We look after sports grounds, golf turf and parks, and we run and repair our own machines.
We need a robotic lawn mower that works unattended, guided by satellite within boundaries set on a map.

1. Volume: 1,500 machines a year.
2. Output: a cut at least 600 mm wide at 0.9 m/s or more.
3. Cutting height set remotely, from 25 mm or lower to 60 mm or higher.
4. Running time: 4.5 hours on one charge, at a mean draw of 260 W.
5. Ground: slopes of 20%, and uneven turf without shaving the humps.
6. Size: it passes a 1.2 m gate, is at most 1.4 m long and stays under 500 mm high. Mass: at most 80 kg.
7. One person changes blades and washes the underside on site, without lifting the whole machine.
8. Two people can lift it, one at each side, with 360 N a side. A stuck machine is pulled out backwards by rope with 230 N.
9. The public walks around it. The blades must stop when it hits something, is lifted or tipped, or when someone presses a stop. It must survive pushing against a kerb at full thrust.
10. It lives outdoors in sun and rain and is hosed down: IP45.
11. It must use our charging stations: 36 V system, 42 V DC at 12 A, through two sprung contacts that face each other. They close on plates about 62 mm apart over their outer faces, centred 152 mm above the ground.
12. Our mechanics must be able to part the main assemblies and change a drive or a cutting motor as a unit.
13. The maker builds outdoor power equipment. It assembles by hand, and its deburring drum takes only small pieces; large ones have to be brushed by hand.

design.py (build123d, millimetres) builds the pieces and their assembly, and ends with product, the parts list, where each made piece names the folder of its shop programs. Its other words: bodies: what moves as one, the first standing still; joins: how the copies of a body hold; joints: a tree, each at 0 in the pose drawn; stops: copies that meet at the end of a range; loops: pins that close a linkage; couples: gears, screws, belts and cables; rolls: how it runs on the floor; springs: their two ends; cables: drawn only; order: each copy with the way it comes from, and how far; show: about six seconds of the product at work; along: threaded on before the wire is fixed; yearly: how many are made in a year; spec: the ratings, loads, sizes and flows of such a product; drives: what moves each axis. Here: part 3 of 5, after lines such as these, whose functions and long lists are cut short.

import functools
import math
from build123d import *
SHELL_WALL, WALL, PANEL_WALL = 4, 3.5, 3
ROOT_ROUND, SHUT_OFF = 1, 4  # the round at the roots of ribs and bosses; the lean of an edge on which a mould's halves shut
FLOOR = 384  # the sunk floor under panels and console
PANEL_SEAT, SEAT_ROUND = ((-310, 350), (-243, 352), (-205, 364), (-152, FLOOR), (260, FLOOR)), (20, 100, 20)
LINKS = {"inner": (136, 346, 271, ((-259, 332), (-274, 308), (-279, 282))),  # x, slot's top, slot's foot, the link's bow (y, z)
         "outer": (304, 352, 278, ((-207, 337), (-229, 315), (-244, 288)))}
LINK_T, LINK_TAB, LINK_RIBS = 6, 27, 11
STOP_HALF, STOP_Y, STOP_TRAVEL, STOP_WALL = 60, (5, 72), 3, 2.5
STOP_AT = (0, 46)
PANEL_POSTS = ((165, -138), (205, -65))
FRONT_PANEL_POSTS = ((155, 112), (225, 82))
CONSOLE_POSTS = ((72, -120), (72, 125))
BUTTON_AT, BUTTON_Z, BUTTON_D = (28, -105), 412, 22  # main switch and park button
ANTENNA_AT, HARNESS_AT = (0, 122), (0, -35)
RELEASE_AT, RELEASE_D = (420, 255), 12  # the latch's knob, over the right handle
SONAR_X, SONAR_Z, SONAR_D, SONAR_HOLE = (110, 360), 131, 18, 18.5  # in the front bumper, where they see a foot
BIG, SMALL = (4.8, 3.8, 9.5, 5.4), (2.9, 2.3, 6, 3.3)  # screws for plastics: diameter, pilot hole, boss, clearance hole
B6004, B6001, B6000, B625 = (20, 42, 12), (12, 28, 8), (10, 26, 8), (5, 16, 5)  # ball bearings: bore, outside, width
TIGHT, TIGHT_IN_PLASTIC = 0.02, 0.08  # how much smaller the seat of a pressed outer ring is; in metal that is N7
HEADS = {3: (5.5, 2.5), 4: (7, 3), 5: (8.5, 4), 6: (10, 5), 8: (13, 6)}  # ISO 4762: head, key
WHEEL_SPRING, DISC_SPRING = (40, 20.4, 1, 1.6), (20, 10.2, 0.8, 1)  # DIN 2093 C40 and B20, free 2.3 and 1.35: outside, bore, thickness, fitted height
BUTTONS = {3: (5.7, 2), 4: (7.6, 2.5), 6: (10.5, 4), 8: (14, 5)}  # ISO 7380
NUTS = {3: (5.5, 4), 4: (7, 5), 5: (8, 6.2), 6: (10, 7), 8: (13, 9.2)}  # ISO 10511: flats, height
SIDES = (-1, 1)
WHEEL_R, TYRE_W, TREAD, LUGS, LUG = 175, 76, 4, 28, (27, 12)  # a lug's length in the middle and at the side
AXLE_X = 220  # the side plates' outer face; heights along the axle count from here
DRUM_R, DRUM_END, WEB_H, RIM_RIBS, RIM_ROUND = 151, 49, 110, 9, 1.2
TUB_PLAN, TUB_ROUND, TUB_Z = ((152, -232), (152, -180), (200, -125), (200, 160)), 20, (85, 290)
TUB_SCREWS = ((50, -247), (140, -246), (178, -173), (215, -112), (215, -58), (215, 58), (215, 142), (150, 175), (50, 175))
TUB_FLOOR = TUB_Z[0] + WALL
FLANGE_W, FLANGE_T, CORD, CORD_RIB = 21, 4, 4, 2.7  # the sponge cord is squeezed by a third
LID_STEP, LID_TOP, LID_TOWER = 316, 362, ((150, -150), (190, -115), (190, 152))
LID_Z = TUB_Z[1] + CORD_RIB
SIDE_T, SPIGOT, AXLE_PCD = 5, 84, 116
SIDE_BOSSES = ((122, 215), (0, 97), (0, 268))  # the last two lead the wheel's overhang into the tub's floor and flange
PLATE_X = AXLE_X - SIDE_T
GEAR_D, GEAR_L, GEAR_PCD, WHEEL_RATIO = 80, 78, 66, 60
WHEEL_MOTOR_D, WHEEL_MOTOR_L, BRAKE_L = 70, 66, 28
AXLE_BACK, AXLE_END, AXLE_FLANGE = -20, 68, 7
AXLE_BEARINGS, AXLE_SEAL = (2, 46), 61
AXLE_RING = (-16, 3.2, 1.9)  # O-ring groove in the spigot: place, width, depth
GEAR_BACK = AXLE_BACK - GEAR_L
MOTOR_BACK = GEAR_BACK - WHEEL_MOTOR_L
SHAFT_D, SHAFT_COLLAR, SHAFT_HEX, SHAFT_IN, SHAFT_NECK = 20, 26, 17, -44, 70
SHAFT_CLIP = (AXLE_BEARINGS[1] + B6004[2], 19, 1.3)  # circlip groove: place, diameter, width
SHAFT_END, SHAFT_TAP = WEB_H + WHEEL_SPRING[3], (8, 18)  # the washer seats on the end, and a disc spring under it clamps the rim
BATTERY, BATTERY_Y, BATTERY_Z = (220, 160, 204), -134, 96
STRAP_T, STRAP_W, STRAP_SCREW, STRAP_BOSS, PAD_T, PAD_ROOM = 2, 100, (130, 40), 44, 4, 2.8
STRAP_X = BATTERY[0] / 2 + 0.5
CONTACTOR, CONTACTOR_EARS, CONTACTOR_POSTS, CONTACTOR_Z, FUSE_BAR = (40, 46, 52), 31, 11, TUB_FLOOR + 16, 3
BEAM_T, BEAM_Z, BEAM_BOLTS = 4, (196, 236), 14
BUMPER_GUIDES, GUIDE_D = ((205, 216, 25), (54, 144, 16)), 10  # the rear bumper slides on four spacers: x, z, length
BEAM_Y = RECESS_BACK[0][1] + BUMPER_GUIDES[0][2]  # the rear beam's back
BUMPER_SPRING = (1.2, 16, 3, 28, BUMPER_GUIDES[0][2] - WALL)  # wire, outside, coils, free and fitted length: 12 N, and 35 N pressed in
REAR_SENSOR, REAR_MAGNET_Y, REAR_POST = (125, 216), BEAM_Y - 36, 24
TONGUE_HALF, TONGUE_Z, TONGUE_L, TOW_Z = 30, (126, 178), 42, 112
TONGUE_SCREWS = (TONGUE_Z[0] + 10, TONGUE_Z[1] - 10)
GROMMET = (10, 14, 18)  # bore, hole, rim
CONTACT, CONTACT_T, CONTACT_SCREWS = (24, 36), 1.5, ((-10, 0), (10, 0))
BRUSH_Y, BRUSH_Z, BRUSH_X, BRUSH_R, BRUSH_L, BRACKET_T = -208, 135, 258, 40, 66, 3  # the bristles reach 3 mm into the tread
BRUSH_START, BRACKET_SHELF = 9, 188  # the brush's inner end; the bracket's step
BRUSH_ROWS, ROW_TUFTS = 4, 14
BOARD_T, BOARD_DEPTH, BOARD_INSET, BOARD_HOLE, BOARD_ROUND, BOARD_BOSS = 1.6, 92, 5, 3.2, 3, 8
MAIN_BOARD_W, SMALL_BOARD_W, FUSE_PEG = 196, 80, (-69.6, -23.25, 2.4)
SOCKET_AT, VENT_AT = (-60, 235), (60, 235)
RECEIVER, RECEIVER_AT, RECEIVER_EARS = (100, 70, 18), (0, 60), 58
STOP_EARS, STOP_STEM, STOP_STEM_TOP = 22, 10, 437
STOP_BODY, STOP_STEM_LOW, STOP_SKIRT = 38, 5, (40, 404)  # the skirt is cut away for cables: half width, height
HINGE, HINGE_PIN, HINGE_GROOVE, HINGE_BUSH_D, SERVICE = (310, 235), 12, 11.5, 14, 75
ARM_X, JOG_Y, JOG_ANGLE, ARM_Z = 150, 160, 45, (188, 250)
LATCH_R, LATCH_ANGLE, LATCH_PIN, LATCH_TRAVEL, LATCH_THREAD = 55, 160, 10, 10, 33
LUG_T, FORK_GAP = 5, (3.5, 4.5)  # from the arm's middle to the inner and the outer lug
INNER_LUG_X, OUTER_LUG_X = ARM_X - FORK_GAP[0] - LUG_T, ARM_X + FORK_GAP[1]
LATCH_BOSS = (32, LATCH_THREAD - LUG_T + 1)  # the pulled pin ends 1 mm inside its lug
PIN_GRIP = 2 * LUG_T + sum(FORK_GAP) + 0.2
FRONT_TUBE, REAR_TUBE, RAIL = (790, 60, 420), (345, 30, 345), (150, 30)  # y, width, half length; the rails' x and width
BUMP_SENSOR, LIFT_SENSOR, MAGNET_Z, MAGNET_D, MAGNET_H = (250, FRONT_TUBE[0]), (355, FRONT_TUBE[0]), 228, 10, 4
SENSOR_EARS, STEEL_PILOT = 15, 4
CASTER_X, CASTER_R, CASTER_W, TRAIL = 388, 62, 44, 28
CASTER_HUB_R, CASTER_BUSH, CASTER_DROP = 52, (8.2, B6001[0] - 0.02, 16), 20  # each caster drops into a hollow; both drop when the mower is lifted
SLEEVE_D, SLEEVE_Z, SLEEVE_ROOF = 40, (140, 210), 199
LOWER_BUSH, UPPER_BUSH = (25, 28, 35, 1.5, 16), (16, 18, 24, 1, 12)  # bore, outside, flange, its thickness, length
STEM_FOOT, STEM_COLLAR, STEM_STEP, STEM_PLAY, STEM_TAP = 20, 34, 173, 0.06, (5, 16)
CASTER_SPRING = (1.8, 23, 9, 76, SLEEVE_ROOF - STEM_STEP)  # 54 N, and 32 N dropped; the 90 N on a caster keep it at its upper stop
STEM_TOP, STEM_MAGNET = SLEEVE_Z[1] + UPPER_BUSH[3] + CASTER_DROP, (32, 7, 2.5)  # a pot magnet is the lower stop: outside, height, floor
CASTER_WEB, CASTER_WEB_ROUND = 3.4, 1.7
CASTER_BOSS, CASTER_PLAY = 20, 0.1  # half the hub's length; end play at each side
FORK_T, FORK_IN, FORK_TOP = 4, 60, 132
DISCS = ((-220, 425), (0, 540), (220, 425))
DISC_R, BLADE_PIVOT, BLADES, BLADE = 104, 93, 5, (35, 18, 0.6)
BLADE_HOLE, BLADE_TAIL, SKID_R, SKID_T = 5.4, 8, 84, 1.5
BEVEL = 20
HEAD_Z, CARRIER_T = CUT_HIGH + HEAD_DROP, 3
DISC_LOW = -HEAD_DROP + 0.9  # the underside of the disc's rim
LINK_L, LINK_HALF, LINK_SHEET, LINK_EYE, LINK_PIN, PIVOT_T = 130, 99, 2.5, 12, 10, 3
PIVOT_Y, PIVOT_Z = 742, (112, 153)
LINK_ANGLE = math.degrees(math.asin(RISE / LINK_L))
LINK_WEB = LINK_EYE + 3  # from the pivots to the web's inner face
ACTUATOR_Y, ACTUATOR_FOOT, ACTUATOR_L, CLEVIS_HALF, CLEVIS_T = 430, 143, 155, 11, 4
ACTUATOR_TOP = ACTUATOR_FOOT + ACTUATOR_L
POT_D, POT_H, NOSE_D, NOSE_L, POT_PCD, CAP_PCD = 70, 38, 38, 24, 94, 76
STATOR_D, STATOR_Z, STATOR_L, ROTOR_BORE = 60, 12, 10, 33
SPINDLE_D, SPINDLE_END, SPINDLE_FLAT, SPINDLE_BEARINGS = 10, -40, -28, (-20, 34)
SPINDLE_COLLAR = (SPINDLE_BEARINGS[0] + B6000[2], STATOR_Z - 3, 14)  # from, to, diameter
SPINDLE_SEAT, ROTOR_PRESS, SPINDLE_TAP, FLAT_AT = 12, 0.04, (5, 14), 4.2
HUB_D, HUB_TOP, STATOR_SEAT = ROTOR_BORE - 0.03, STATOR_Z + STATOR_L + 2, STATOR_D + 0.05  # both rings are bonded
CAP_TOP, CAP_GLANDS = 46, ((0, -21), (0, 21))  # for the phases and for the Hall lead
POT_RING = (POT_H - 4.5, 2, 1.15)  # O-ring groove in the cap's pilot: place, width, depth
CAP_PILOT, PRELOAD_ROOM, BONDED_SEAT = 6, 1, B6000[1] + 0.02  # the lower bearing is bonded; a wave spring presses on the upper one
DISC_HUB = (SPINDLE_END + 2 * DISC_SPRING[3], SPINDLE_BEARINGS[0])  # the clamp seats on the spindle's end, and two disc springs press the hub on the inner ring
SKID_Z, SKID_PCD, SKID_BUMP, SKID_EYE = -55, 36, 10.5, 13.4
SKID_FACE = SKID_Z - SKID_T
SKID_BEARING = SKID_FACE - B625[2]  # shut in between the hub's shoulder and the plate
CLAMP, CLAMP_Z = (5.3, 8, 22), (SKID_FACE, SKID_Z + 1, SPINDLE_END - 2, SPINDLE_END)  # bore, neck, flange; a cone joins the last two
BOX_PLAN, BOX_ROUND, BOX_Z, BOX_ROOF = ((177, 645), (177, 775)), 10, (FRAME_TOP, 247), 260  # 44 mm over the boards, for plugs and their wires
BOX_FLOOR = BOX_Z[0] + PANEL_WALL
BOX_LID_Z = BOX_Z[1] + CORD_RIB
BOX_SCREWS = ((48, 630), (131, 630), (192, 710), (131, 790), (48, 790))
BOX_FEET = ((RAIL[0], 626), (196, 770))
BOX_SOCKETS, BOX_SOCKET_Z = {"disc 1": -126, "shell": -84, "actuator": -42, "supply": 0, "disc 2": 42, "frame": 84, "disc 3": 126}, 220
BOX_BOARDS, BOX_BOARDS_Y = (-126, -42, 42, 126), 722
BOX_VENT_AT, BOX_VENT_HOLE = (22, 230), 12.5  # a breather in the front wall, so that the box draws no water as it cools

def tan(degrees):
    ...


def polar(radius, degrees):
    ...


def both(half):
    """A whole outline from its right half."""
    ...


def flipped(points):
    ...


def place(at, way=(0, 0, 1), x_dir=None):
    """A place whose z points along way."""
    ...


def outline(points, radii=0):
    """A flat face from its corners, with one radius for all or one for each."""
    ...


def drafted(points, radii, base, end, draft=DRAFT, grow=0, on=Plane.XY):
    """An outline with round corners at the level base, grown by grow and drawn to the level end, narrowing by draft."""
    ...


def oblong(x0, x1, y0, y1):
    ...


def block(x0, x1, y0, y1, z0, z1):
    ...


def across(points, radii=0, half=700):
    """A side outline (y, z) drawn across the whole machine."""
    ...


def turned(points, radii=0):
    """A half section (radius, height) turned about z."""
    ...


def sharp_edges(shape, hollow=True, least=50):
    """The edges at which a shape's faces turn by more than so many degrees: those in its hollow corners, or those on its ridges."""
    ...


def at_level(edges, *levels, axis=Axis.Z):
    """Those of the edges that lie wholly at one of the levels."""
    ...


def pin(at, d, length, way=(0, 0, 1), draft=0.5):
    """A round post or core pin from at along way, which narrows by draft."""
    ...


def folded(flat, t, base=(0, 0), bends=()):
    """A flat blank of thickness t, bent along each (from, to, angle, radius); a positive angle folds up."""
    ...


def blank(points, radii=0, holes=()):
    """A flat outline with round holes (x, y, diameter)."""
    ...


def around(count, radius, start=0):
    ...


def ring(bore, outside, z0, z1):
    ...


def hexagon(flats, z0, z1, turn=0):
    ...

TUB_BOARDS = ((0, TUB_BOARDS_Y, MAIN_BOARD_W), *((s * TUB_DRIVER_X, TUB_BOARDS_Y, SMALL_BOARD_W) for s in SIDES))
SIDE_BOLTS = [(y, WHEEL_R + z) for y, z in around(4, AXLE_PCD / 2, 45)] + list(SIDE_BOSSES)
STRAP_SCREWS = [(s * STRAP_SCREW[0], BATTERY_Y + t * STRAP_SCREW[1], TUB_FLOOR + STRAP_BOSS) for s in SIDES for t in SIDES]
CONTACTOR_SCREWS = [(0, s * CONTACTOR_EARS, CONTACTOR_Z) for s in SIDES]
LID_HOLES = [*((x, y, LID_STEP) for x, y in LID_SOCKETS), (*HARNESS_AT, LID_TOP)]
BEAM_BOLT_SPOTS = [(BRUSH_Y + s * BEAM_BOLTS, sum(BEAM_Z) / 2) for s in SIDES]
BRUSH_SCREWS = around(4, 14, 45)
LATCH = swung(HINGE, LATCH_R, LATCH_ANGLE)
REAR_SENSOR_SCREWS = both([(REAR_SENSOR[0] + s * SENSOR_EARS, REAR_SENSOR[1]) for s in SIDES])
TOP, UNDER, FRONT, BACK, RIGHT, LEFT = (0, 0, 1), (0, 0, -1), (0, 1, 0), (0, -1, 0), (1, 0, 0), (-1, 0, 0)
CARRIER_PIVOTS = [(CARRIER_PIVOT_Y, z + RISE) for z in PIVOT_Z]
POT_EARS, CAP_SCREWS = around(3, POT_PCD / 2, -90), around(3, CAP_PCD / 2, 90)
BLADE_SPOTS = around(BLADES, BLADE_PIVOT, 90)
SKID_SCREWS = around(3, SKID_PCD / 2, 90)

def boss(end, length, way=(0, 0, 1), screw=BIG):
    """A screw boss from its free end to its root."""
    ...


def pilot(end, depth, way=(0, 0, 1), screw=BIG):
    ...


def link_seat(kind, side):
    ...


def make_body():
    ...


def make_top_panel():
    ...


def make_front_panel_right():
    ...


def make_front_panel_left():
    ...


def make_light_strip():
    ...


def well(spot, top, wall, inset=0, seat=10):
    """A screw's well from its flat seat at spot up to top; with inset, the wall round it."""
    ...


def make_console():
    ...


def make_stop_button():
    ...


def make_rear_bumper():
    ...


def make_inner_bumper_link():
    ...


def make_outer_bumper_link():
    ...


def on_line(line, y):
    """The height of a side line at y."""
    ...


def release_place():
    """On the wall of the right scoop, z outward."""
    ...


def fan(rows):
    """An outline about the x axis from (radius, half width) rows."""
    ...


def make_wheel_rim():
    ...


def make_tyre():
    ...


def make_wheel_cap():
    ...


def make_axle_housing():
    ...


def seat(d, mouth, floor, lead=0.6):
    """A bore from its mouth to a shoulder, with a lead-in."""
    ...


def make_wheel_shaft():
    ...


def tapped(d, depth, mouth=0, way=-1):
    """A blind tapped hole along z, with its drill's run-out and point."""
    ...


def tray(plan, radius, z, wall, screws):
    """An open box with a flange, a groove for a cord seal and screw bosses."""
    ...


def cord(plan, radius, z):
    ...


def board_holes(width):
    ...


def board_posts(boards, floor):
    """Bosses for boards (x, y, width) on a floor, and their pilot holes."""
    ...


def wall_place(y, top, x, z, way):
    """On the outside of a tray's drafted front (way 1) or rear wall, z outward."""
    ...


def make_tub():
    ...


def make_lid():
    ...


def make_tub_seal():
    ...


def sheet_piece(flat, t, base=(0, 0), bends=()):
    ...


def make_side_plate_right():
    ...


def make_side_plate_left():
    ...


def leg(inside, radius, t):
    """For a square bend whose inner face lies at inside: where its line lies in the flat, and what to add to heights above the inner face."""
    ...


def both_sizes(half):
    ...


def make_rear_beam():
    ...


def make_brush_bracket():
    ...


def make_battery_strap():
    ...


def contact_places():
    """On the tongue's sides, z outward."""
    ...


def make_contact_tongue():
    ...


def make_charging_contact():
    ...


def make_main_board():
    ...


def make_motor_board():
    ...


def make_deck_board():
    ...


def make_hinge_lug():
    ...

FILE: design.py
# ---------------------------------------------------------------- cutting heads: z from the motor's flange
def pot_casting():
    low = SPINDLE_BEARINGS[0]
    with BuildPart() as casting:
        add(turned([(9.5, -NOSE_L), (NOSE_D / 2 - 1.5, -NOSE_L), (NOSE_D / 2 - 1, -0.5), (POT_D / 2, -0.5), (POT_D / 2 - 0.8, POT_H + 0.5), (STATOR_D / 2 - 0.3, POT_H + 0.5), (STATOR_D / 2 - 0.7, STATOR_Z + 0.5),
                    (STATOR_D / 2 - 1.2, STATOR_Z + 0.5), (STATOR_D / 2 - 1.5, 4), (B6000[1] / 2 - 0.3, 4), (B6000[1] / 2 - 0.8, low + 0.5), (9.7, low + 0.5)]))
        add([drafted(fan([(30, 15), (POT_PCD / 2 + 7, 7)]), (0, 6, 6, 0), -0.5, 6, 2).rotate(Axis.Z, 120 * k - 90) for k in range(3)])
        add([pin((x, y, -0.5), 10.4, POT_H + 1, draft=1) for x, y in CAP_SCREWS])
    return casting.part


def make_motor_housing():
    with BuildPart() as pot:
        add(pot_casting())
        add([ring(NOSE_D - 2, 130, -1, 0), pin((0, 0, POT_H), 100, 1, draft=0), seat(STATOR_SEAT, POT_H, STATOR_Z), seat(BONDED_SEAT, 4, SPINDLE_BEARINGS[0])], mode=Mode.SUBTRACT)
        with Locations(*[(x, y, 0) for x, y in POT_EARS]):
            Cylinder(2.75, 20, mode=Mode.SUBTRACT)
        add([tapped(4, 10, POT_H).translate((x, y, 0)) for x, y in CAP_SCREWS], mode=Mode.SUBTRACT)
    return pot.part


def cap_casting():
    low, top = POT_H - CAP_PILOT - 0.5, SPINDLE_BEARINGS[1] + B6000[2]
    with BuildPart() as casting:
        add(turned([(0, top + 1.5), (9, top + 1.5), (9.1, top + 0.5), (B6000[1] / 2 - 0.7, top + 0.5), (B6000[1] / 2 - 0.3, low), (15.6, low), (16, CAP_TOP - 6), (25.6, CAP_TOP - 6), (26, low), (STATOR_D / 2 + 0.3, low), (STATOR_D / 2 + 0.5, POT_H - 0.5),
                    (POT_D / 2 - 0.8, POT_H - 0.5), (POT_D / 2 - 1, POT_H + 4), (30, CAP_TOP), (0, CAP_TOP)]))
        add([drafted(fan([(26, 10), (CAP_PCD / 2 + 5, 5)]), (0, 4, 4, 0), POT_H - 0.5, POT_H + 4, 3).rotate(Axis.Z, 120 * k + 90) for k in range(3)])
    return casting.part


def make_motor_cap():
    low, (groove, width, depth) = POT_H - CAP_PILOT, POT_RING
    with BuildPart() as cap:
        add(cap_casting())
        add([pin((0, 0, low), 100, 1, (0, 0, -1), 0), ring(STATOR_D, 100, low, POT_H), ring(STATOR_D - 2 * depth, 70, groove, groove + width), seat(B6000[1], low, SPINDLE_BEARINGS[1] + B6000[2] + PRELOAD_ROOM)], mode=Mode.SUBTRACT)
        add(turned([(STATOR_D / 2 - 0.6, low), (STATOR_D / 2 + 0.4, low), (STATOR_D / 2 + 0.4, low + 1)]), mode=Mode.SUBTRACT)
        with Locations(*[(x, y, POT_H) for x, y in CAP_SCREWS]):
            Cylinder(2.25, 20, mode=Mode.SUBTRACT)
        with Locations(*[(x, y, CAP_TOP) for x, y in CAP_GLANDS]):
            Cylinder(4, 16, mode=Mode.SUBTRACT)  # tapped M8 for the cable glands
    return cap.part


def make_spindle():
    r, (low, high, collar), top = SPINDLE_D / 2, SPINDLE_COLLAR, SPINDLE_BEARINGS[1] + B6000[2]
    fit = (SPINDLE_SEAT + ROTOR_PRESS) / 2
    with BuildPart() as spindle:
        add(turned([(0, SPINDLE_END), (r - 0.5, SPINDLE_END), (r, SPINDLE_END + 0.5), (r, low), (collar / 2, low), (collar / 2, high), (fit, high), (fit, SPINDLE_BEARINGS[1] - 0.4), (fit - 0.4, SPINDLE_BEARINGS[1]), (r, SPINDLE_BEARINGS[1]), (r, top - 0.5), (r - 0.5, top), (0, top)]))
        add([block(FLAT_AT, 9, -9, 9, SPINDLE_END - 1, SPINDLE_FLAT), block(-9, -FLAT_AT, -9, 9, SPINDLE_END - 1, SPINDLE_FLAT), tapped(*SPINDLE_TAP, SPINDLE_END, 1)], mode=Mode.SUBTRACT)
    return spindle.part


def make_rotor_hub():
    r, low, top = HUB_D / 2, SPINDLE_COLLAR[1], HUB_TOP
    with BuildPart() as hub:
        add(turned([(SPINDLE_SEAT / 2, low), (r + 1.5, low), (r + 1.5, STATOR_Z), (r, STATOR_Z), (r, top - 0.5), (r - 0.5, top), (SPINDLE_SEAT / 2, top)]))
    return hub.part


def make_blade_disc():
    (low, high), t = DISC_HUB, WALL
    with BuildPart() as disc:
        add(turned([(4, low), (42, low), (76, DISC_LOW), (DISC_R, DISC_LOW), (DISC_R - 0.2, DISC_LOW + 9), (DISC_R - 2.8, DISC_LOW + 9), (DISC_R - 3, DISC_LOW + t), (76.8, DISC_LOW + t), (42.6, low + t),
                    (23.4, low + t), (23.1, -NOSE_L + 8), (21, -NOSE_L + 8), (20.7, low + t), (8.4, low + t), (7.3, high), (4, high)]))  # the collar makes a labyrinth with the motor's nose
        add(rod(SPINDLE_D + 0.1, low - 1, 0) & block(-FLAT_AT - 0.05, FLAT_AT + 0.05, -9, 9, low - 2, 0), mode=Mode.SUBTRACT)
        add(rod(SPINDLE_D + 0.1, SPINDLE_FLAT - 0.5, 0), mode=Mode.SUBTRACT)
        add([pin((x, y, DISC_LOW + 1), 10.5, 8, draft=2) for x, y in BLADE_SPOTS])
        add([pin((x, y, DISC_LOW - 1), 5, 11, draft=0) for x, y in BLADE_SPOTS], mode=Mode.SUBTRACT)
    return disc.part


def blade_flat():
    length, width, t = BLADE
    return blank(oblong(-BLADE_TAIL, length - BLADE_TAIL, -width / 2, width / 2), 1, [(0, 0, BLADE_HOLE)]), t


def make_blade():
    length, width, t = BLADE
    with BuildPart() as blade:
        add(folded(*blade_flat()))
        add([across([(s * width / 2, 0), (s * (width / 2 - 1 / tan(BEVEL)), 1), (s * width / 2, 1)], half=length) for s in SIDES], mode=Mode.SUBTRACT)  # both long edges cut
    return blade.part


def skid_plate_flat():
    with BuildSketch() as flat:
        Circle(SKID_R)
        Circle(SKID_EYE / 2, mode=Mode.SUBTRACT)
        with Locations(*SKID_SCREWS):
            Circle(SMALL[3] / 2, mode=Mode.SUBTRACT)
    return flat.sketch, SKID_T


def make_skid_plate():
    return sheet_piece(*skid_plate_flat())


def make_skid_hub():
    face, r, eye, low = SKID_FACE, (B625[1] - TIGHT_IN_PLASTIC) / 2, SKID_EYE / 2, SKID_FACE - SKID_BUMP
    with BuildPart() as hub:  # the bump that keeps the blades off the turf
        add(turned([(r + 0.4, face), (r, face - 0.4), (r, SKID_BEARING), (eye, SKID_BEARING), (eye + 0.4, low), (24, low), (38, face - 1), (38.1, face), (34.2, face), (23.2, low + 3), (11, low + 3), (10.7, face)]))
        add([boss((x, y, face), SKID_BUMP - 2, (0, 0, -1), SMALL) for x, y in SKID_SCREWS])
        add([pilot((x, y, face), SKID_BUMP - 1.8, (0, 0, -1), SMALL) for x, y in SKID_SCREWS], mode=Mode.SUBTRACT)
    return hub.part


def make_disc_clamp():
    (bore, neck, flange), (low, waist, step, top) = (d / 2 for d in CLAMP), CLAMP_Z
    with BuildPart() as clamp:
        add(turned([(bore, low), (neck, low), (neck, waist), (flange, step), (flange, top), (bore, top)]))
    return clamp.part


def make_caster_sleeve():
    low, high = SLEEVE_Z
    with BuildPart() as sleeve:
        add(rod(SLEEVE_D, low, high))
        add([seat(LOWER_BUSH[1], low, SLEEVE_ROOF), seat(UPPER_BUSH[1], high, SLEEVE_ROOF)], mode=Mode.SUBTRACT)
    return sleeve.part


def stem_steps():
    """The stem's diameters and heights, from its top down to its collar."""
    thin, thick, collar = UPPER_BUSH[0] - STEM_PLAY, LOWER_BUSH[0] - STEM_PLAY, SLEEVE_Z[0] - LOWER_BUSH[3]
    return [(thin - 1.6, STEM_TOP), (thin, STEM_TOP - 0.8), (thin, STEM_STEP), (thick - 1, STEM_STEP), (thick, STEM_STEP - 0.5), (thick, collar), (STEM_COLLAR, collar)]


def make_caster_stem():
    low = FORK_TOP - FORK_T
    with BuildPart() as stem:
        add(turned([(d / 2, z) for d, z in ((0, STEM_TOP), *stem_steps(), (STEM_COLLAR, FORK_TOP), (STEM_FOOT, FORK_TOP), (STEM_FOOT, low), (0, low))]))
        add([tapped(*STEM_TAP, STEM_TOP), seat(STEM_TAP[0], STEM_TOP, STEM_TOP - 1, 0.5)], mode=Mode.SUBTRACT)
    return stem.part


def coil(wire, outside, _coils, _free, fitted):
    with BuildPart() as spring:
        add(ring(outside - 2 * wire, outside, 0, fitted))
    return spring.part


def make_caster_spring():
    return coil(*CASTER_SPRING)


def make_bumper_spring():
    return coil(*BUMPER_SPRING)


def caster_fork_flat():
    """Drawn upside down, about the stem; the legs fold up."""
    line, root = leg(FORK_IN / 2, FORK_T, FORK_T)
    axle = root + FORK_TOP - FORK_T - CASTER_R
    corners = both([(line + 8, -22), (axle + 13, -TRAIL - 16), (axle + 13, -TRAIL + 10), (line + 8, 20)])
    return blank(corners, both_sizes((8, 10, 10, 8)), [(0, 0, STEM_FOOT + 0.2), *((s * axle, -TRAIL, 8.4) for s in SIDES)]), FORK_T, (12, 12), [((s * line, -22), (s * line, 20), 90, FORK_T) for s in SIDES]


def make_caster_fork():
    return sheet_piece(*caster_fork_flat())


def make_caster_wheel():
    r, w, web, stop, bore = CASTER_HUB_R, CASTER_W / 2 - 2, CASTER_WEB / 2, CASTER_BOSS - B6001[2], (B6001[1] - TIGHT_IN_PLASTIC) / 2
    half = [(12.8, 0), (13, stop), (bore, stop), (bore, CASTER_BOSS - 0.5), (bore + 0.5, CASTER_BOSS), (17, CASTER_BOSS), (17.2, web), (r - 3.5, web), (r - 3.2, w), (r - 0.2, w), (r, 0)]
    with BuildPart() as wheel:
        add(turned([*half, *((x, -z) for x, z in half[-2:0:-1])]))
        fillet(at_level(wheel.edges(), web, -web).filter_by(GeomType.CIRCLE), CASTER_WEB_ROUND)
    return wheel.part


def make_caster_tyre():
    with BuildPart() as tyre:
        add(Solid.revolve(Plane.XZ * outline(oblong(CASTER_HUB_R + 0.03, CASTER_R, -CASTER_W / 2, CASTER_W / 2), (0, 9, 9, 0)), 360, Axis.Z))
    return tyre.part


def make_caster_bush():
    (bore, r, collar), step = (d / 2 for d in CASTER_BUSH), CASTER_BOSS + CASTER_PLAY
    with BuildPart() as bush:  # two meet in the wheel's middle
        add(turned([(bore, 0), (r - 0.5, 0), (r, 0.5), (r, step), (collar, step), (collar, FORK_IN / 2), (bore, FORK_IN / 2)]))
    return bush.part


# ---------------------------------------------------------------- the driver box
def box_socket_holes(grow=0):
    return [pin((x, BOX_PLAN[0][1] - 60, BOX_SOCKET_Z), (25.5 if name == "supply" else 17.5) + 2 * grow, 67, FRONT) for name, x in BOX_SOCKETS.items()]


def box_vent_place():
    return wall_place(BOX_PLAN[1][1], BOX_Z[1], *BOX_VENT_AT, 1)


def box_moulding():
    posts, holes = board_posts([(x, BOX_BOARDS_Y, SMALL_BOARD_W) for x in BOX_BOARDS], BOX_FLOOR)
    feet = [(x, y, BOX_FLOOR) for x, y in both(BOX_FEET)]
    with BuildPart() as box:
        add(tray(BOX_PLAN, BOX_ROUND, BOX_Z, PANEL_WALL, BOX_SCREWS))
        add([*(well(p, BOX_Z[1], PANEL_WALL, PANEL_WALL) for p in feet), *posts])
        fillet(at_level(sharp_edges(box.part), BOX_FLOOR), ROOT_ROUND)
        add([*holes, *(well(p, BOX_Z[1] + 1, PANEL_WALL) for p in feet)], mode=Mode.SUBTRACT)
        add([pin((x, y, z + 1), BIG[3] + 0.6, 5, (0, 0, -1), 1) for x, y, z in feet], mode=Mode.SUBTRACT)
        add(box_socket_holes(), mode=Mode.SUBTRACT)
    return box.part


def make_driver_box():
    with BuildPart() as box:
        add(box_moulding())
        with Locations(box_vent_place()):
            Cylinder(BOX_VENT_HOLE / 2, 3 * PANEL_WALL, mode=Mode.SUBTRACT)
    return box.part


def box_roof(inset=0):
    return drafted(both(BOX_PLAN), BOX_ROUND, BOX_LID_Z + 1 - inset, BOX_ROOF - inset, 3, -3 - inset)


def make_driver_box_lid():
    with BuildPart() as lid:
        add([drafted(both(BOX_PLAN), BOX_ROUND, BOX_LID_Z, BOX_LID_Z + PANEL_WALL, 3, FLANGE_W), box_roof()])
        add(box_roof(PANEL_WALL), mode=Mode.SUBTRACT)
        add(drafted(both(BOX_PLAN), BOX_ROUND, BOX_LID_Z + 1, BOX_LID_Z - 5, 2, -3.4) - drafted(both(BOX_PLAN), BOX_ROUND, BOX_LID_Z - 6, BOX_LID_Z + 2, 2, -5.2))
        add([pin((x, y, BOX_LID_Z + 4), BIG[3] + 0.2, 6, (0, 0, -1), 1) for x, y in both(BOX_SCREWS)], mode=Mode.SUBTRACT)
    return lid.part


def make_box_seal():
    return cord(BOX_PLAN, BOX_ROUND, BOX_Z[1])


def part(*solids, less=()):
    with BuildPart() as piece:
        add(list(solids))
        if less:
            add(list(less), mode=Mode.SUBTRACT)
    return piece.part


def rod(d, z0, z1):
    return pin((0, 0, z0), d, z1 - z0, draft=0)


def shank(d, length):
    return [(0, -length), (0.4 * d, -length), (d / 2, 0.1 * d - length), (d / 2, 0)]


@functools.cache
def make_tapping_screw(d, length):
    head, high = 0.95 * d, 0.83 * d
    return part(turned([(0, -length), (0.1 * d, -length), (d / 2, 0.8 * d - length), (d / 2, 0), (head, 0), (head, 0.5 * high), (0.66 * head, high), (0, high)]), less=[hexagon(0.7 * d, 0.4 * high, d)])


@functools.cache
def make_cap_screw(d, length):
    return part(turned([*shank(d, length), (HEADS[d][0] / 2, 0), (HEADS[d][0] / 2, d), (0, d)]), less=[hexagon(HEADS[d][1], 0.45 * d, d)])

@functools.cache
def make_button_screw(d, length):
    r, high = BUTTONS[d][0] / 2, 0.55 * d
    return part(turned([*shank(d, length), (r, 0), (r, 0.15 * high), (0.8 * r, 0.62 * high), (0.45 * r, high), (0, high)]), less=[hexagon(BUTTONS[d][1], 0.3 * high, d)])


@functools.cache
def make_lock_nut(d):
    flats, high = NUTS[d]
    return part(hexagon(flats, 0, 0.74 * high), rod(0.93 * flats, 0, high), less=[rod(d, 0, high)])


def make_thin_nut(d, flats, high):
    return part(hexagon(flats, 0, high), less=[rod(d, 0, high)])


def make_blade_screw(d, length, thread, tail, head, high):
    return part(rod(thread, -length - tail, 0), rod(d, -length, 0), rod(head, 0, high), less=[hexagon(0.5 * d, 0.3 * high, high)])


# The actuator's pins, ISO 7379
SHOULDER_SCREW_D = 6  # shoulder diameter, h8
SHOULDER_SCREW_L = 30  # shoulder length, +0.25 / 0
SHOULDER_SCREW_M = 5  # thread, major diameter
SHOULDER_SCREW_PITCH = 0.8  # thread pitch
SHOULDER_SCREW_B = 9.5  # thread length below the shoulder, neck included
SHOULDER_SCREW_NECK = 3.86  # neck diameter between thread and shoulder
SHOULDER_SCREW_NECKW = 2.4  # neck length, without thread
SHOULDER_SCREW_RELIEF = 2  # grinding relief under the head, where the shoulder doesn't guide
SHOULDER_SCREW_HEAD = 10  # head diameter
SHOULDER_SCREW_K = 4.5  # head height
SHOULDER_SCREW_HEX = 3  # hexagon socket, across flats
SHOULDER_SCREW_SOCKET = 2.4  # socket depth


def make_shoulder_screw_screw():
    down = (Align.CENTER, Align.CENTER, Align.MAX)
    with BuildPart() as screw:
        with Locations((0, 0, SHOULDER_SCREW_L + SHOULDER_SCREW_K)):
            Cylinder(SHOULDER_SCREW_HEAD / 2, SHOULDER_SCREW_K, align=down)
        chamfer(screw.edges().group_by(Axis.Z)[-1], 0.04 * SHOULDER_SCREW_HEAD)
        with BuildSketch(Plane.XY.offset(SHOULDER_SCREW_L + SHOULDER_SCREW_K)):
            RegularPolygon(SHOULDER_SCREW_HEX / 2, 6, major_radius=False)
        extrude(amount=-SHOULDER_SCREW_SOCKET, mode=Mode.SUBTRACT)
        with Locations((0, 0, SHOULDER_SCREW_L)):
            Cylinder(0.47 * SHOULDER_SCREW_D, SHOULDER_SCREW_RELIEF, align=down)
        with Locations((0, 0, SHOULDER_SCREW_L - SHOULDER_SCREW_RELIEF)):
            Cylinder(SHOULDER_SCREW_D / 2, SHOULDER_SCREW_L - SHOULDER_SCREW_RELIEF, align=down)  # the ground shoulder
        chamfer(screw.edges().group_by(Axis.Z)[0], 0.03 * SHOULDER_SCREW_D)
        Cylinder(SHOULDER_SCREW_NECK / 2, SHOULDER_SCREW_NECKW, align=down)
        with Locations((0, 0, -SHOULDER_SCREW_NECKW)):
            Cylinder(SHOULDER_SCREW_M / 2, SHOULDER_SCREW_B - SHOULDER_SCREW_NECKW, align=down)  # the thread, at its major diameter
        chamfer(screw.edges().group_by(Axis.Z)[0], 0.6 * SHOULDER_SCREW_PITCH)
    return screw.part


def make_insert(d, length):
    return part(ring(d, d + 1, -length, 0))


def make_washer(bore, outside, t):
    return part(ring(bore, outside, 0, t))


def race(size):
    return size[0] + 0.318 * (size[1] - size[0])


def balls(size, play=0):
    """The room of a bearing's balls and cage."""
    bore, outside, width = size
    return ring(race(size) - 1, (bore + 3 * outside) / 4 + 2 * play, 0.25 * width - play, 0.75 * width + play)


@functools.cache
def make_inner_ring(size):
    return part(ring(size[0], race(size), 0, size[2]), balls(size))


@functools.cache
def make_outer_ring(size):
    return part(ring(race(size) + 0.6, size[1], 0, size[2]), less=[balls(size, 0.04)])


@functools.cache
def make_circlip(groove, t):
    r = groove / 2
    return part(ring(groove, 1.3 * groove, 0, t), *(pin((s * 0.38 * r, 1.28 * r, 0), 0.28 * groove, t, draft=0) for s in SIDES), less=[rod(groove, -1, 2), block(-0.08 * r, 0.08 * r, 0, 2 * r, -1, 2)])


def make_bush(bore, length):
    return part(ring(bore + 0.04, bore + 2, 1 - length, 0), ring(bore + 0.04, bore + 8, 0, 1))


def make_swivel_bush(bore, outside, flange, t, length):
    return part(ring(bore + 0.04, outside, t - length, 0), ring(bore + 0.04, flange, 0, t))


def make_disc_spring(outside, bore, t, fitted):
    return part(turned([(outside / 2, 0), (outside / 2, t), (bore / 2, fitted), (bore / 2, fitted - t)]))


def make_o_ring(bore, cord_d):
    return part(Solid.make_torus((bore + cord_d) / 2, cord_d / 2))


def make_shaft_seal():
    r, outer = SHAFT_D / 2, B6004[1] / 2
    return part(turned([(r, 7), (outer, 7), (outer, 0), (outer - 2, 0), (outer - 2, 5), (r + 3, 5), (r + 3, 1), (r, 1.5), (r, 2.5), (r + 1, 5)]))


def make_wheel_gearbox():
    return part(rod(GEAR_D, GEAR_BACK, AXLE_BACK), rod(B6004[1] - 0.07, AXLE_BACK, AXLE_BACK + 3),
                less=[rod(32, GEAR_BACK + 12, 0), rod(10.2, GEAR_BACK, 0), *(pin((x, y, AXLE_BACK), 5, 12, (0, 0, -1), 0) for x, y in around(4, GEAR_PCD / 2)),
                      *(ring(GEAR_D - 1.5, 90, z, z + 1) for z in (AXLE_BACK - 18, AXLE_BACK - 42, AXLE_BACK - 64))])


def make_wheel_gearbox_output():
    return part(rod(31.9, GEAR_BACK + 12.1, AXLE_BACK + 2), less=[hexagon(SHAFT_HEX + 0.1, SHAFT_IN - 1, 0)])


def make_wheel_motor():
    return part(rod(WHEEL_MOTOR_D, MOTOR_BACK, GEAR_BACK), less=[rod(43, MOTOR_BACK + 10, GEAR_BACK - 10), rod(10.1, MOTOR_BACK, GEAR_BACK)])


def make_wheel_motor_rotor():
    return part(rod(42, MOTOR_BACK + 10.1, GEAR_BACK - 10.1), rod(10, MOTOR_BACK - 20, GEAR_BACK + 11.5))


def make_wheel_brake():
    return part(rod(WHEEL_MOTOR_D - 8, MOTOR_BACK - BRAKE_L, MOTOR_BACK), less=[rod(10.2, MOTOR_BACK - 21, MOTOR_BACK)])


def make_brush_motor():
    return part(rod(36, -40, 0), rod(35, -92, -40), rod(16, 0, 2.5), less=[rod(10.1, -20, 3), *(pin((x, y, 0), 3, 7, (0, 0, -1), 0) for x, y in BRUSH_SCREWS)])


def d_shaft(grow=0):
    return rod(8 + grow, BRUSH_START, BRUSH_START + BRUSH_L) & block(-9, 3 + grow / 2, -9, 9, 0, 99)


def make_brush_motor_shaft():
    return part(rod(10, -19.9, BRUSH_START), d_shaft(), less=[rod(4, BRUSH_START + BRUSH_L - 12, 99)])


def make_wheel_brush():
    step = (BRUSH_L - 8) / (ROW_TUFTS - 1)  # the tufts stand in helical rows
    tufts = [pin((0, 0, BRUSH_START + 4 + step * k), 3.2, BRUSH_R, (*polar(1, 360 * row / BRUSH_ROWS + 16 * k), 0), -0.8) for row in range(BRUSH_ROWS) for k in range(ROW_TUFTS)]
    return part(rod(28, BRUSH_START, BRUSH_START + BRUSH_L), *(tuft - rod(24, 0, 99) for tuft in tufts), less=[d_shaft(0.1)])


def make_battery():
    w, d, h = BATTERY
    return part(Solid.extrude(Plane.XZ.offset(-d / 2) * outline(oblong(-w / 2, w / 2, 0, h), 6), (0, -d, 0)), block(-20, 20, d / 2, d / 2 + 12, h - 45, h - 20))  # with its plug


def make_contactor():
    w, d, h = CONTACTOR
    posts = [pin((0, s * CONTACTOR_POSTS, 0), 12, h, draft=0) for s in SIDES]
    return part(drafted(oblong(-w / 2, w / 2, -d / 2, d / 2), 5, 0, h - 2, 0), drafted(oblong(-8, 8, -CONTACTOR_EARS - 7, CONTACTOR_EARS + 7), 5, 0, 4, 0), *posts,
                less=[hole for s in SIDES for hole in (pin((0, s * CONTACTOR_EARS, 0), BIG[3], 4, draft=0), pin((0, s * CONTACTOR_POSTS, h), 6, 14, UNDER, 0))])


def make_fuse_block():
    """From its eye; two cube fuses stand on the bar."""
    return part(block(-10, 10, -9, 60, 0, FUSE_BAR), *(block(-10, 10, y, y + 20, FUSE_BAR, 28) for y in (17, 40)), less=[rod(6.4, 0, FUSE_BAR)])


def make_receiver():
    w, d, h = RECEIVER
    return part(drafted(oblong(-w / 2, w / 2, -d / 2, d / 2), 5, 0, h, 0), drafted(oblong(-RECEIVER_EARS - 7, RECEIVER_EARS + 7, -10, 10), 5, 6, 9, 0),
                less=[pin((s * RECEIVER_EARS, 0, 0), BIG[3], h, draft=0) for s in SIDES])


def make_antenna():
    return part(turned([(0, -14), (6, -14), (6, 0), (35, 0), (35, 10), (30, 17), (16, 21), (0, 22)]))


def make_push_button():
    return part(rod(BUTTON_D, -28, 0), turned([(0, 0), (12.5, 0), (12.5, 1), (11, 2), (0, 1.5)]))


def make_stop_switch():
    return part(block(-14, 14, -14, 14, 0, STOP_BODY), drafted(oblong(-STOP_EARS - 6, STOP_EARS + 6, -7, 7), 4, 0, 8, 0),
                less=[rod(STOP_STEM + 0.1, STOP_STEM_LOW - STOP_TRAVEL, STOP_BODY), *(pin((s * STOP_EARS, 0, 0), 4, 8, draft=0) for s in SIDES)])


def make_stop_switch_stem():
    return part(rod(STOP_STEM, STOP_STEM_LOW, STOP_STEM_TOP - FLOOR))


def make_gland(d, flats, high, cable):
    return part(rod(d, -8, 0), hexagon(flats, 0, 0.24 * high), rod(0.85 * flats, 0, 0.5 * high), hexagon(flats, 0.35 * high, 0.75 * high),
                turned([(0, 0.7 * high), (0.49 * flats, 0.7 * high), (0.46 * flats, 0.9 * high), (0.35 * flats, high), (0, high)]), less=[rod(cable, -9, high)])


def make_grommet():
    bore, hole, rim = GROMMET
    return part(ring(bore, hole, 0, BEAM_T), ring(bore, rim, -2, 0), turned([(bore / 2, BEAM_T), (hole / 2 + 0.7, BEAM_T), (hole / 2 - 0.5, BEAM_T + 2.5), (bore / 2, BEAM_T + 2.5)]))


def make_battery_pad():
    return part(block(-10, 10, -STRAP_W / 2, STRAP_W / 2, 0, PAD_T))


def make_vent():
    return part(rod(12, -10, 0), hexagon(17, 0, 3), rod(16, 0, 7), less=[rod(6, -10, 4)])


def make_harness_socket():
    return part(rod(16, -12, 0), hexagon(19, 0, 3), rod(16, 3, 13), less=[rod(12, 4, 13)])


def plug_nose():
    return turned([(0, 18), (10, 18), (10, 3), (8, 3), (8, 13), (5.9, 13), (5.9, 5), (0, 5)])


def make_harness_plug():
    return part(plug_nose(), turned([(0, 18), (8, 18), (8, 32), (6, 42), (0, 42)]))


def make_angled_plug():
    """Its lead leaves along x."""
    return part(plug_nose(), rod(16, 18, 31), pin((0, 0, 25), 11, 22, RIGHT, 0))


def make_deck_socket():
    return part(rod(24, -14, 3), rod(31, 1.2, 3), rod(22, 0, 13), less=[rod(17, 4, 13)])


def make_deck_plug():
    return part(turned([(6.2, 48), (9, 48), (11, 30), (11, 20), (14, 20), (14, 3), (11, 3), (11, 13), (8.4, 13), (8.4, 5), (0, 5), (0, 30), (6.2, 30)]))


def make_lamp(length):
    return part(block(-length / 2, length / 2, -4, 4, 0, 4))


def make_sonar():
    return part(rod(SONAR_D, -18, 0), turned([(0, 0), (11, 0), (11, 0.8), (9.5, 1.6), (0, 1.6)]))


def make_hall_sensor():
    return part(rod(15, 0, 20), drafted(oblong(-SENSOR_EARS - 6, SENSOR_EARS + 6, -8, 8), 6, 0, 3, 0), less=[pin((s * SENSOR_EARS, 0, 0), BIG[3], 3, draft=0) for s in SIDES])


def make_magnet():
    return part(rod(MAGNET_D, 0, MAGNET_H))


def make_rubber_mount(d, high, thread):
    r = d / 2
    return part(turned([(0, 0), (r, 0), (r, 2), (r - 1, high / 2), (r, high - 2), (r, high), (0, high)]), less=[rod(thread, 0, thread + 2), rod(thread, high - thread - 2, high)])


def make_stem_magnet():
    d, high, floor = STEM_MAGNET
    return part(ring(5.5, d, 0, high), less=[rod(9.5, floor, high)])


def make_hinge_pin():
    r, groove = HINGE_PIN / 2 - 0.02, HINGE_GROOVE / 2
    return part(turned([(0, 4), (9, 4), (10, 3), (10, 0), (r, 0), (r, -PIN_GRIP), (groove, -PIN_GRIP), (groove, -PIN_GRIP - 1.1), (r, -PIN_GRIP - 1.1), (r, -PIN_GRIP - 3), (r - 1, -PIN_GRIP - 4), (0, -PIN_GRIP - 4)]))


def make_latch_body():
    return part(rod(20, -LATCH_THREAD, 28), hexagon(22, 0, 10), rod(8, 28, 38), less=[rod(LATCH_PIN + 0.06, -40, 14 + LATCH_TRAVEL), rod(2, 0, 38)])


def make_latch_plunger():
    r, tip = LATCH_PIN / 2, -LATCH_THREAD - LATCH_TRAVEL
    return part(turned([(0, tip), (r - 0.8, tip), (r, tip + 0.8), (r, 14), (0, 14)]))


def make_release_body():
    return part(rod(RELEASE_D, -40, 0), rod(18, 0, 3), less=[rod(6.06, -28, 3), rod(2, -40, 0)])


def make_release_knob():
    return part(turned([(0, -28), (3, -28), (3, 3), (6, 3), (7, 12), (12, 17), (11, 21), (0, 23)]))


def make_interlock_switch():
    return part(rod(20, -LATCH_THREAD, 0), hexagon(22, 0, 8), rod(10, 8, 16))


def cross_hole(z):
    return pin((0, -30, z), 6.4, 60, (0, 1, 0), 0)


def make_actuator():
    """From the rear pin, with the rod toward +z and the motor at -x."""
    gearbox = drafted(oblong(-60, 22, -22, 22), 21, 14, 44, 0)
    return part(gearbox, block(-10, 10, -10, 10, 0, 15), pin((0, -10, 0), 20, 20, (0, 1, 0), 0), rod(33, 44, ACTUATOR_L - 31), rod(36, ACTUATOR_L - 31, ACTUATOR_L - 17),
                pin((-38, 0, 44), 34, 58, draft=0), less=[cross_hole(0), rod(20.3, 42, 200)])


def make_actuator_rod():
    return part(rod(20, 44, ACTUATOR_L + 10), less=[cross_hole(ACTUATOR_L)])


def make_stator():
    low, top = STATOR_Z, STATOR_Z + STATOR_L
    coils = [block(22.2, 27.3, -3.3, 3.3, low - 4.5, top + 4.5).rotate(Axis.Z, 20 * k) for k in range(18)]
    return part(ring(43, STATOR_D, low, top), *coils, ring(42, 54, top + 4.5, top + 6))  # stack, coils, Hall board


def make_rotor():
    return part(ring(ROTOR_BORE, 41.8, STATOR_Z, STATOR_Z + STATOR_L))


# ---------------------------------------------------------------- places; of two, the left one comes first
def lifted(places, z):
    return [p * Location((0, 0, z)) for p in places]


def spread(places, spots, z=0, turn=(0, 0, 0)):
    return [p * Location((x, y, z), turn) for p in places for x, y in spots]


def upright(spots, z=None):
    return [Location((*p[:2], p[2] if z is None else z)) for p in spots]


def hanging(spots, z=None):
    return [p * Rotation(180, 0, 0) for p in upright(spots, z)]


def sideways(x, spots, way=1):
    """On both sides, at (y, z) spots, with z outward (1) or inward."""
    return [place((s * x, y, z), (s * way, 0, 0)) for s in SIDES for y, z in spots]


def behind(places, wall):
    """Where the nuts of panel parts go."""
    return [p * Location((0, 0, -wall), FLIP) for p in places]


def standing(xs, t):
    """For flats drawn in y and z: pairs whose inner faces lie at these x."""
    return [place((x if s > 0 else -x - t, 0, 0), (1, 0, 0), (0, 1, 0)) for s in SIDES for x in xs]


FLIP = (180, 0, 0)
AXLES = sideways(AXLE_X, [(0, WHEEL_R)])
BRUSHES = sideways(BRUSH_X, [(BRUSH_Y, BRUSH_Z)])
TONGUE = place((0, BEAM_Y, 0), (0, -1, 0))
CONTACTS = [TONGUE * p for p in contact_places()]
SOCKET, VENT = (wall_place(TUB_PLAN[-1][1], TUB_Z[1], *p, 1) for p in (SOCKET_AT, VENT_AT))
BOX_PORTS = {name: wall_place(BOX_PLAN[0][1], BOX_Z[1], x, BOX_SOCKET_Z, -1) for name, x in BOX_SOCKETS.items()}
BOX_VENT = box_vent_place()
DECK_SOCKETS = [SOCKET, BOX_PORTS["supply"]]
LID_PORTS = [Location(p, (0, 0, turn)) for p, turn in zip(LID_HOLES, (180, 0, -90))]
SMALL_PORTS = [p for name, p in BOX_PORTS.items() if name != "supply"]
GUIDES = [(place((s * x, BEAM_Y, z), BACK), length) for x, z, length in BUMPER_GUIDES for s in SIDES]
REAR_SENSORS = [place((s * REAR_SENSOR[0], BEAM_Y, REAR_SENSOR[1]), BACK) for s in SIDES]
TERMINALS = upright([(0, s * CONTACTOR_POSTS) for s in SIDES], CONTACTOR_Z + CONTACTOR[2])
BOARDS = upright([(x, y, TUB_FLOOR + BOARD_BOSS) for x, y, _ in TUB_BOARDS] + [(x, BOX_BOARDS_Y, BOX_FLOOR + BOARD_BOSS) for x in BOX_BOARDS])
LINK_PLACES = {kind: [place(link_seat(kind, s), (1, 0, 0), (0, 1, 0)) * Location((-LINK_TAB, 0, 0)) for s in SIDES] for kind in LINKS}
HEADS_AT = upright(DISCS, HEAD_Z)
BLADE_PLACES = [head * Rotation(0, 0, 90 + 360 * k / BLADES) * Location((BLADE_PIVOT, 0, 0)) for head in HEADS_AT for k in range(BLADES)]
SWIVELS = upright(flipped([(CASTER_X, FRONT_TUBE[0])]) + [(CASTER_X, FRONT_TUBE[0])], 0)
CASTERS = [p * place((0, -TRAIL, CASTER_R), (1, 0, 0)) for p in SWIVELS]
PIVOTS = [*((PIVOT_Y, z) for z in PIVOT_Z), *CARRIER_PIVOTS]
HEIGHT_LINKS = [Location((0, PIVOT_Y, z), (-LINK_ANGLE, 0, 0)) * place((0, 0, LINK_SHEET + LINK_WEB), (0, 0, -1), (-1, 0, 0)) for z in PIVOT_Z]
ACTUATOR = place((0, ACTUATOR_Y, ACTUATOR_TOP), (0, 0, -1), (0, -1, 0))
INTERLOCK_PLACE, LATCH_PLACE = sideways(INNER_LUG_X - LATCH_BOSS[1], [LATCH], -1)
RELEASE = release_place()
CLEVISES = [place((-CLEVIS_HALF - CLEVIS_T, ACTUATOR_Y, z), (-1, 0, 0)) for z in (ACTUATOR_TOP, ACTUATOR_FOOT)]  # two washers bridge each pin's neck
STRIP_Y, LAMP_AT = -224, (446, 815)


def on_slope(line, x, y, turn=0):
    return place((x, y, on_line(line, y)), (0, on_line(line, y) - on_line(line, y + 1), 1)) * Rotation(0, 0, turn)


if __name__ == "__main__":
    once = functools.cache(lambda make, *sizes: make(*sizes))
    many = lambda places, make, *sizes: [p * once(make, *sizes) for p in places]
    screws = lambda places, length=16: many(places, make_tapping_screw, BIG[0], length)
    assembly = Compound(children=[
        Location() * make_tub(),  # Tub-1
        Location() * make_tub_seal(),  # Tub seal-1
        Location() * make_lid(),  # Lid-1
        *screws(upright(both(TUB_SCREWS), LID_Z + FLANGE_T)),  # Lid screw
        *many(sideways(PLATE_X, SIDE_BOLTS), make_insert, 6, 10),  # Tub insert
        standing([PLATE_X], SIDE_T)[0] * make_side_plate_left(),  # Side plate left-1
        standing([PLATE_X], SIDE_T)[1] * make_side_plate_right(),  # Side plate right-1
        *many(sideways(AXLE_X, SIDE_BOSSES), make_cap_screw, 6, 16),  # Side plate screw
        *many(AXLES, make_axle_housing),  # Axle housing
        *many(spread(AXLES, around(4, AXLE_PCD / 2, 45), AXLE_FLANGE - 1), make_cap_screw, 6, 20),  # Axle screw
        *many(lifted(AXLES, AXLE_RING[0] + AXLE_RING[1] / 2), make_o_ring, 80, 2.5),  # Axle O-ring
        *many(lifted(AXLES, AXLE_BEARINGS[0]) + lifted(AXLES, AXLE_BEARINGS[1]), make_outer_ring, B6004),  # Axle bearing outer ring
        *many(lifted(AXLES, AXLE_BEARINGS[0]) + lifted(AXLES, AXLE_BEARINGS[1]), make_inner_ring, B6004),  # Axle bearing inner ring
        *many(lifted(AXLES, AXLE_SEAL), make_shaft_seal),  # Shaft seal
        *many(AXLES, make_wheel_shaft),  # Wheel shaft
        *many(lifted(AXLES, SHAFT_CLIP[0]), make_circlip, SHAFT_CLIP[1], 1.2),  # Wheel shaft circlip
        *many(AXLES, make_wheel_gearbox),  # Wheel gearbox
        *many(AXLES, make_wheel_gearbox_output),  # Wheel gearbox output
        *many(AXLES, make_wheel_motor),  # Wheel motor
        *many(AXLES, make_wheel_motor_rotor),  # Wheel motor rotor
        *many(AXLES, make_wheel_brake),  # Wheel brake
        *many(spread(AXLES, around(4, GEAR_PCD / 2), AXLE_FLANGE), make_cap_screw, 5, 35),  # Gearbox screw
        *many(spread(AXLES, around(4, GEAR_PCD / 2), AXLE_FLANGE - 1), make_washer, 5, 10, 1.2),  # Screw seal
        *many(AXLES, make_wheel_rim),  # Wheel rim
        *many(AXLES, make_tyre),  # Tyre
        *many(AXLES, make_wheel_cap),  # Wheel cap
        *many(lifted(AXLES, WEB_H), make_disc_spring, *WHEEL_SPRING),  # Wheel disc spring
        *many(lifted(AXLES, SHAFT_END), make_washer, 8.4, 24, 2),  # Wheel washer
        *many(lifted(AXLES, SHAFT_END + 2), make_cap_screw, 8, 16),  # Wheel screw
        Location((0, BATTERY_Y, BATTERY_Z)) * make_battery(),  # Battery-1
        *many(upright(both([(STRAP_X - 18, BATTERY_Y)]), BATTERY_Z + BATTERY[2]), make_battery_pad),  # Battery pad
        Location((0, BATTERY_Y, BATTERY_Z + BATTERY[2] + PAD_ROOM + STRAP_T), FLIP) * make_battery_strap(),  # Battery strap-1
        *screws(upright(STRAP_SCREWS, STRAP_SCREWS[0][2] + STRAP_T)),  # Strap screw
        Location((0, 0, CONTACTOR_Z)) * make_contactor(),  # Contactor-1
        *screws(upright(CONTACTOR_SCREWS, CONTACTOR_Z + 4)),  # Contactor screw
        TERMINALS[1] * make_fuse_block(),  # Fuse block-1
        *many(TERMINALS[:1] + lifted(TERMINALS[1:], FUSE_BAR), make_button_screw, 6, 12),  # Terminal screw
        BOARDS[0] * make_main_board(),  # Main board-1
        *many(BOARDS[1:4] + BOARDS[5:], make_motor_board),  # Motor board
        BOARDS[4] * make_deck_board(),  # Deck board-1
        *many(spread(BOARDS[:1], board_holes(MAIN_BOARD_W), BOARD_T) + spread(BOARDS[1:], board_holes(SMALL_BOARD_W), BOARD_T), make_tapping_screw, SMALL[0], 9.5),  # Board screw
        Location((*RECEIVER_AT, LID_TOP - WALL - 23)) * make_receiver(),  # RTK receiver-1
        *screws(hanging([(RECEIVER_AT[0] + s * RECEIVER_EARS, RECEIVER_AT[1]) for s in SIDES], LID_TOP - WALL - 17)),  # Receiver screw
        *many(LID_PORTS[:2] + SMALL_PORTS, make_harness_socket),  # Harness socket
        LID_PORTS[2] * make_harness_socket(),  # Console socket-1
        *many(SMALL_PORTS, make_harness_plug),  # Harness plug
        *many(LID_PORTS[:2], make_angled_plug),  # Angled plug
        LID_PORTS[2] * make_angled_plug(),  # Console plug-1
        *many(behind(LID_PORTS, WALL) + behind(SMALL_PORTS, PANEL_WALL), make_thin_nut, 16, 22, 4.5),  # Harness nut
        *many(DECK_SOCKETS, make_deck_socket),  # Deck socket
        *many(DECK_SOCKETS, make_washer, 24, 31, 1.5),  # Socket gasket
        *many(behind(DECK_SOCKETS[:1], WALL) + behind(DECK_SOCKETS[1:], PANEL_WALL), make_thin_nut, 24, 30, 5),  # Socket nut
        *many(DECK_SOCKETS, make_deck_plug),  # Deck plug
        *many([VENT, BOX_VENT], make_vent),  # Vent
        *many([*behind([VENT], WALL), *hanging([ANTENNA_AT], FLOOR - WALL), *behind([RELEASE], SHELL_WALL + 0.07), *behind([BOX_VENT], PANEL_WALL)], make_thin_nut, 12, 17, 5),  # Panel nut
        place((0, BEAM_Y, 0), (0, 1, 0), (-1, 0, 0)) * make_rear_beam(),  # Rear beam-1
        place((0, BEAM_Y, sum(TONGUE_Z) / 2), (0, 1, 0)) * make_grommet(),  # Grommet-1
        *many(sideways(AXLE_X + BEAM_T + BRACKET_T, BEAM_BOLT_SPOTS), make_cap_screw, 6, 20),  # Beam screw
        *many(sideways(PLATE_X, BEAM_BOLT_SPOTS, -1), make_lock_nut, 6),  # Beam nut
        TONGUE * make_contact_tongue(),  # Contact tongue-1
        *screws([place((0, BEAM_Y + BEAM_T, z), (0, 1, 0)) for z in TONGUE_SCREWS]),  # Tongue screw
        *many(CONTACTS, make_charging_contact),  # Charging contact
        *many(spread(CONTACTS, CONTACT_SCREWS, CONTACT_T), make_button_screw, 3, 10),  # Contact screw
        *many(spread(CONTACTS, CONTACT_SCREWS, -PANEL_WALL, FLIP), make_lock_nut, 3),  # Contact nut
        *many([place((s * (AXLE_X + BEAM_T), BRUSH_Y, 0), (s, 0, 0), (0, s, 0)) for s in SIDES], make_brush_bracket),  # Brush bracket
        *many(BRUSHES, make_brush_motor),  # Brush motor
        *many(BRUSHES, make_brush_motor_shaft),  # Brush motor shaft
        *many(spread(BRUSHES, BRUSH_SCREWS, BRACKET_T), make_cap_screw, 3, 8),  # Brush motor screw
        *many(BRUSHES, make_wheel_brush),  # Wheel brush
        *many(lifted(BRUSHES, BRUSH_START + BRUSH_L), make_washer, 4.3, 12, 1),  # Brush washer
        *many(lifted(BRUSHES, BRUSH_START + BRUSH_L + 1), make_button_screw, 4, 10),  # Brush screw
        Location() * make_rear_bumper(),  # Rear bumper-1
        *[p * once(make_washer, 6, GUIDE_D, length) for p, length in GUIDES[:2]],  # Upper bumper guide
        *[p * once(make_washer, 6, GUIDE_D, length) for p, length in GUIDES[2:]],  # Lower bumper guide
        *many([p for p, _ in GUIDES[:2]], make_bumper_spring),  # Bumper spring
        *many([p * Location((0, 0, length)) for p, length in GUIDES], make_washer, 6.4, 18, 1.6),  # Bumper washer
        *many(behind([p for p, _ in GUIDES], BEAM_T) + [p * Location((0, 0, length + 1.6)) for p, length in GUIDES], make_button_screw, 6, 10),  # Bumper screw
        *many([place((x, BEAM_Y - 3, z), BACK) for x, z in REAR_SENSOR_SCREWS], make_cap_screw, 5, 16),  # Rear sensor screw
        *many([place((x, BEAM_Y + BEAM_T, z), FRONT) for x, z in REAR_SENSOR_SCREWS], make_lock_nut, 5),  # Rear sensor nut
        Location() * make_body(),  # Body-1
        Location() * make_top_panel(),  # Top panel-1
        Location() * make_front_panel_left(),  # Front panel left-1
        Location() * make_front_panel_right(),  # Front panel right-1
        *screws(hanging(both([*PANEL_POSTS, *FRONT_PANEL_POSTS]), FLOOR - WALL)),  # Panel screw
        Location() * make_light_strip(),  # Light strip-1
        on_slope(PANEL_SEAT, 0, STRIP_Y) * make_lamp(360),  # Tail lamp-1
        *many(LINK_PLACES["inner"], make_inner_bumper_link),  # Inner bumper link
        *many(LINK_PLACES["outer"], make_outer_bumper_link),  # Outer bumper link
        *screws(lifted(hanging([link_seat(kind, s) for kind in LINKS for s in SIDES]), 5)),  # Link screw
        Location() * make_console(),  # Console-1
        *screws(upright(both(CONSOLE_POSTS), FLOOR + PANEL_WALL), 19),  # Console screw
        Location((*ANTENNA_AT, FLOOR)) * make_antenna(),  # GNSS antenna-1
        Location((-BUTTON_AT[0], BUTTON_AT[1], BUTTON_Z)) * make_push_button(),  # Main switch-1
        Location((*BUTTON_AT, BUTTON_Z)) * make_push_button(),  # Park button-1
        *many(hanging(both([BUTTON_AT]), BUTTON_Z - PANEL_WALL), make_thin_nut, BUTTON_D, 25, 3),  # Button nut
        Location((*STOP_AT, FLOOR)) * make_stop_switch(),  # Stop switch-1
        Location((*STOP_AT, FLOOR)) * make_stop_switch_stem(),  # Stop switch stem-1
        *many(hanging([(STOP_AT[0] + s * STOP_EARS, STOP_AT[1]) for s in SIDES], FLOOR - WALL), make_button_screw, 4, 10),  # Stop switch screw
        Location() * make_stop_button(),  # Stop button-1
        *many(sideways(ARM_X + SIDE_T / 2, [HINGE]), make_bush, HINGE_PIN, 6),  # Hinge bush
        *many(sideways(INNER_LUG_X, [HINGE], -1), make_hinge_pin),  # Hinge pin
        *many(sideways(INNER_LUG_X + PIN_GRIP, [HINGE]), make_circlip, HINGE_GROOVE, 1),  # Hinge circlip
        *many(standing([INNER_LUG_X, OUTER_LUG_X], LUG_T), make_hinge_lug),  # Hinge lug
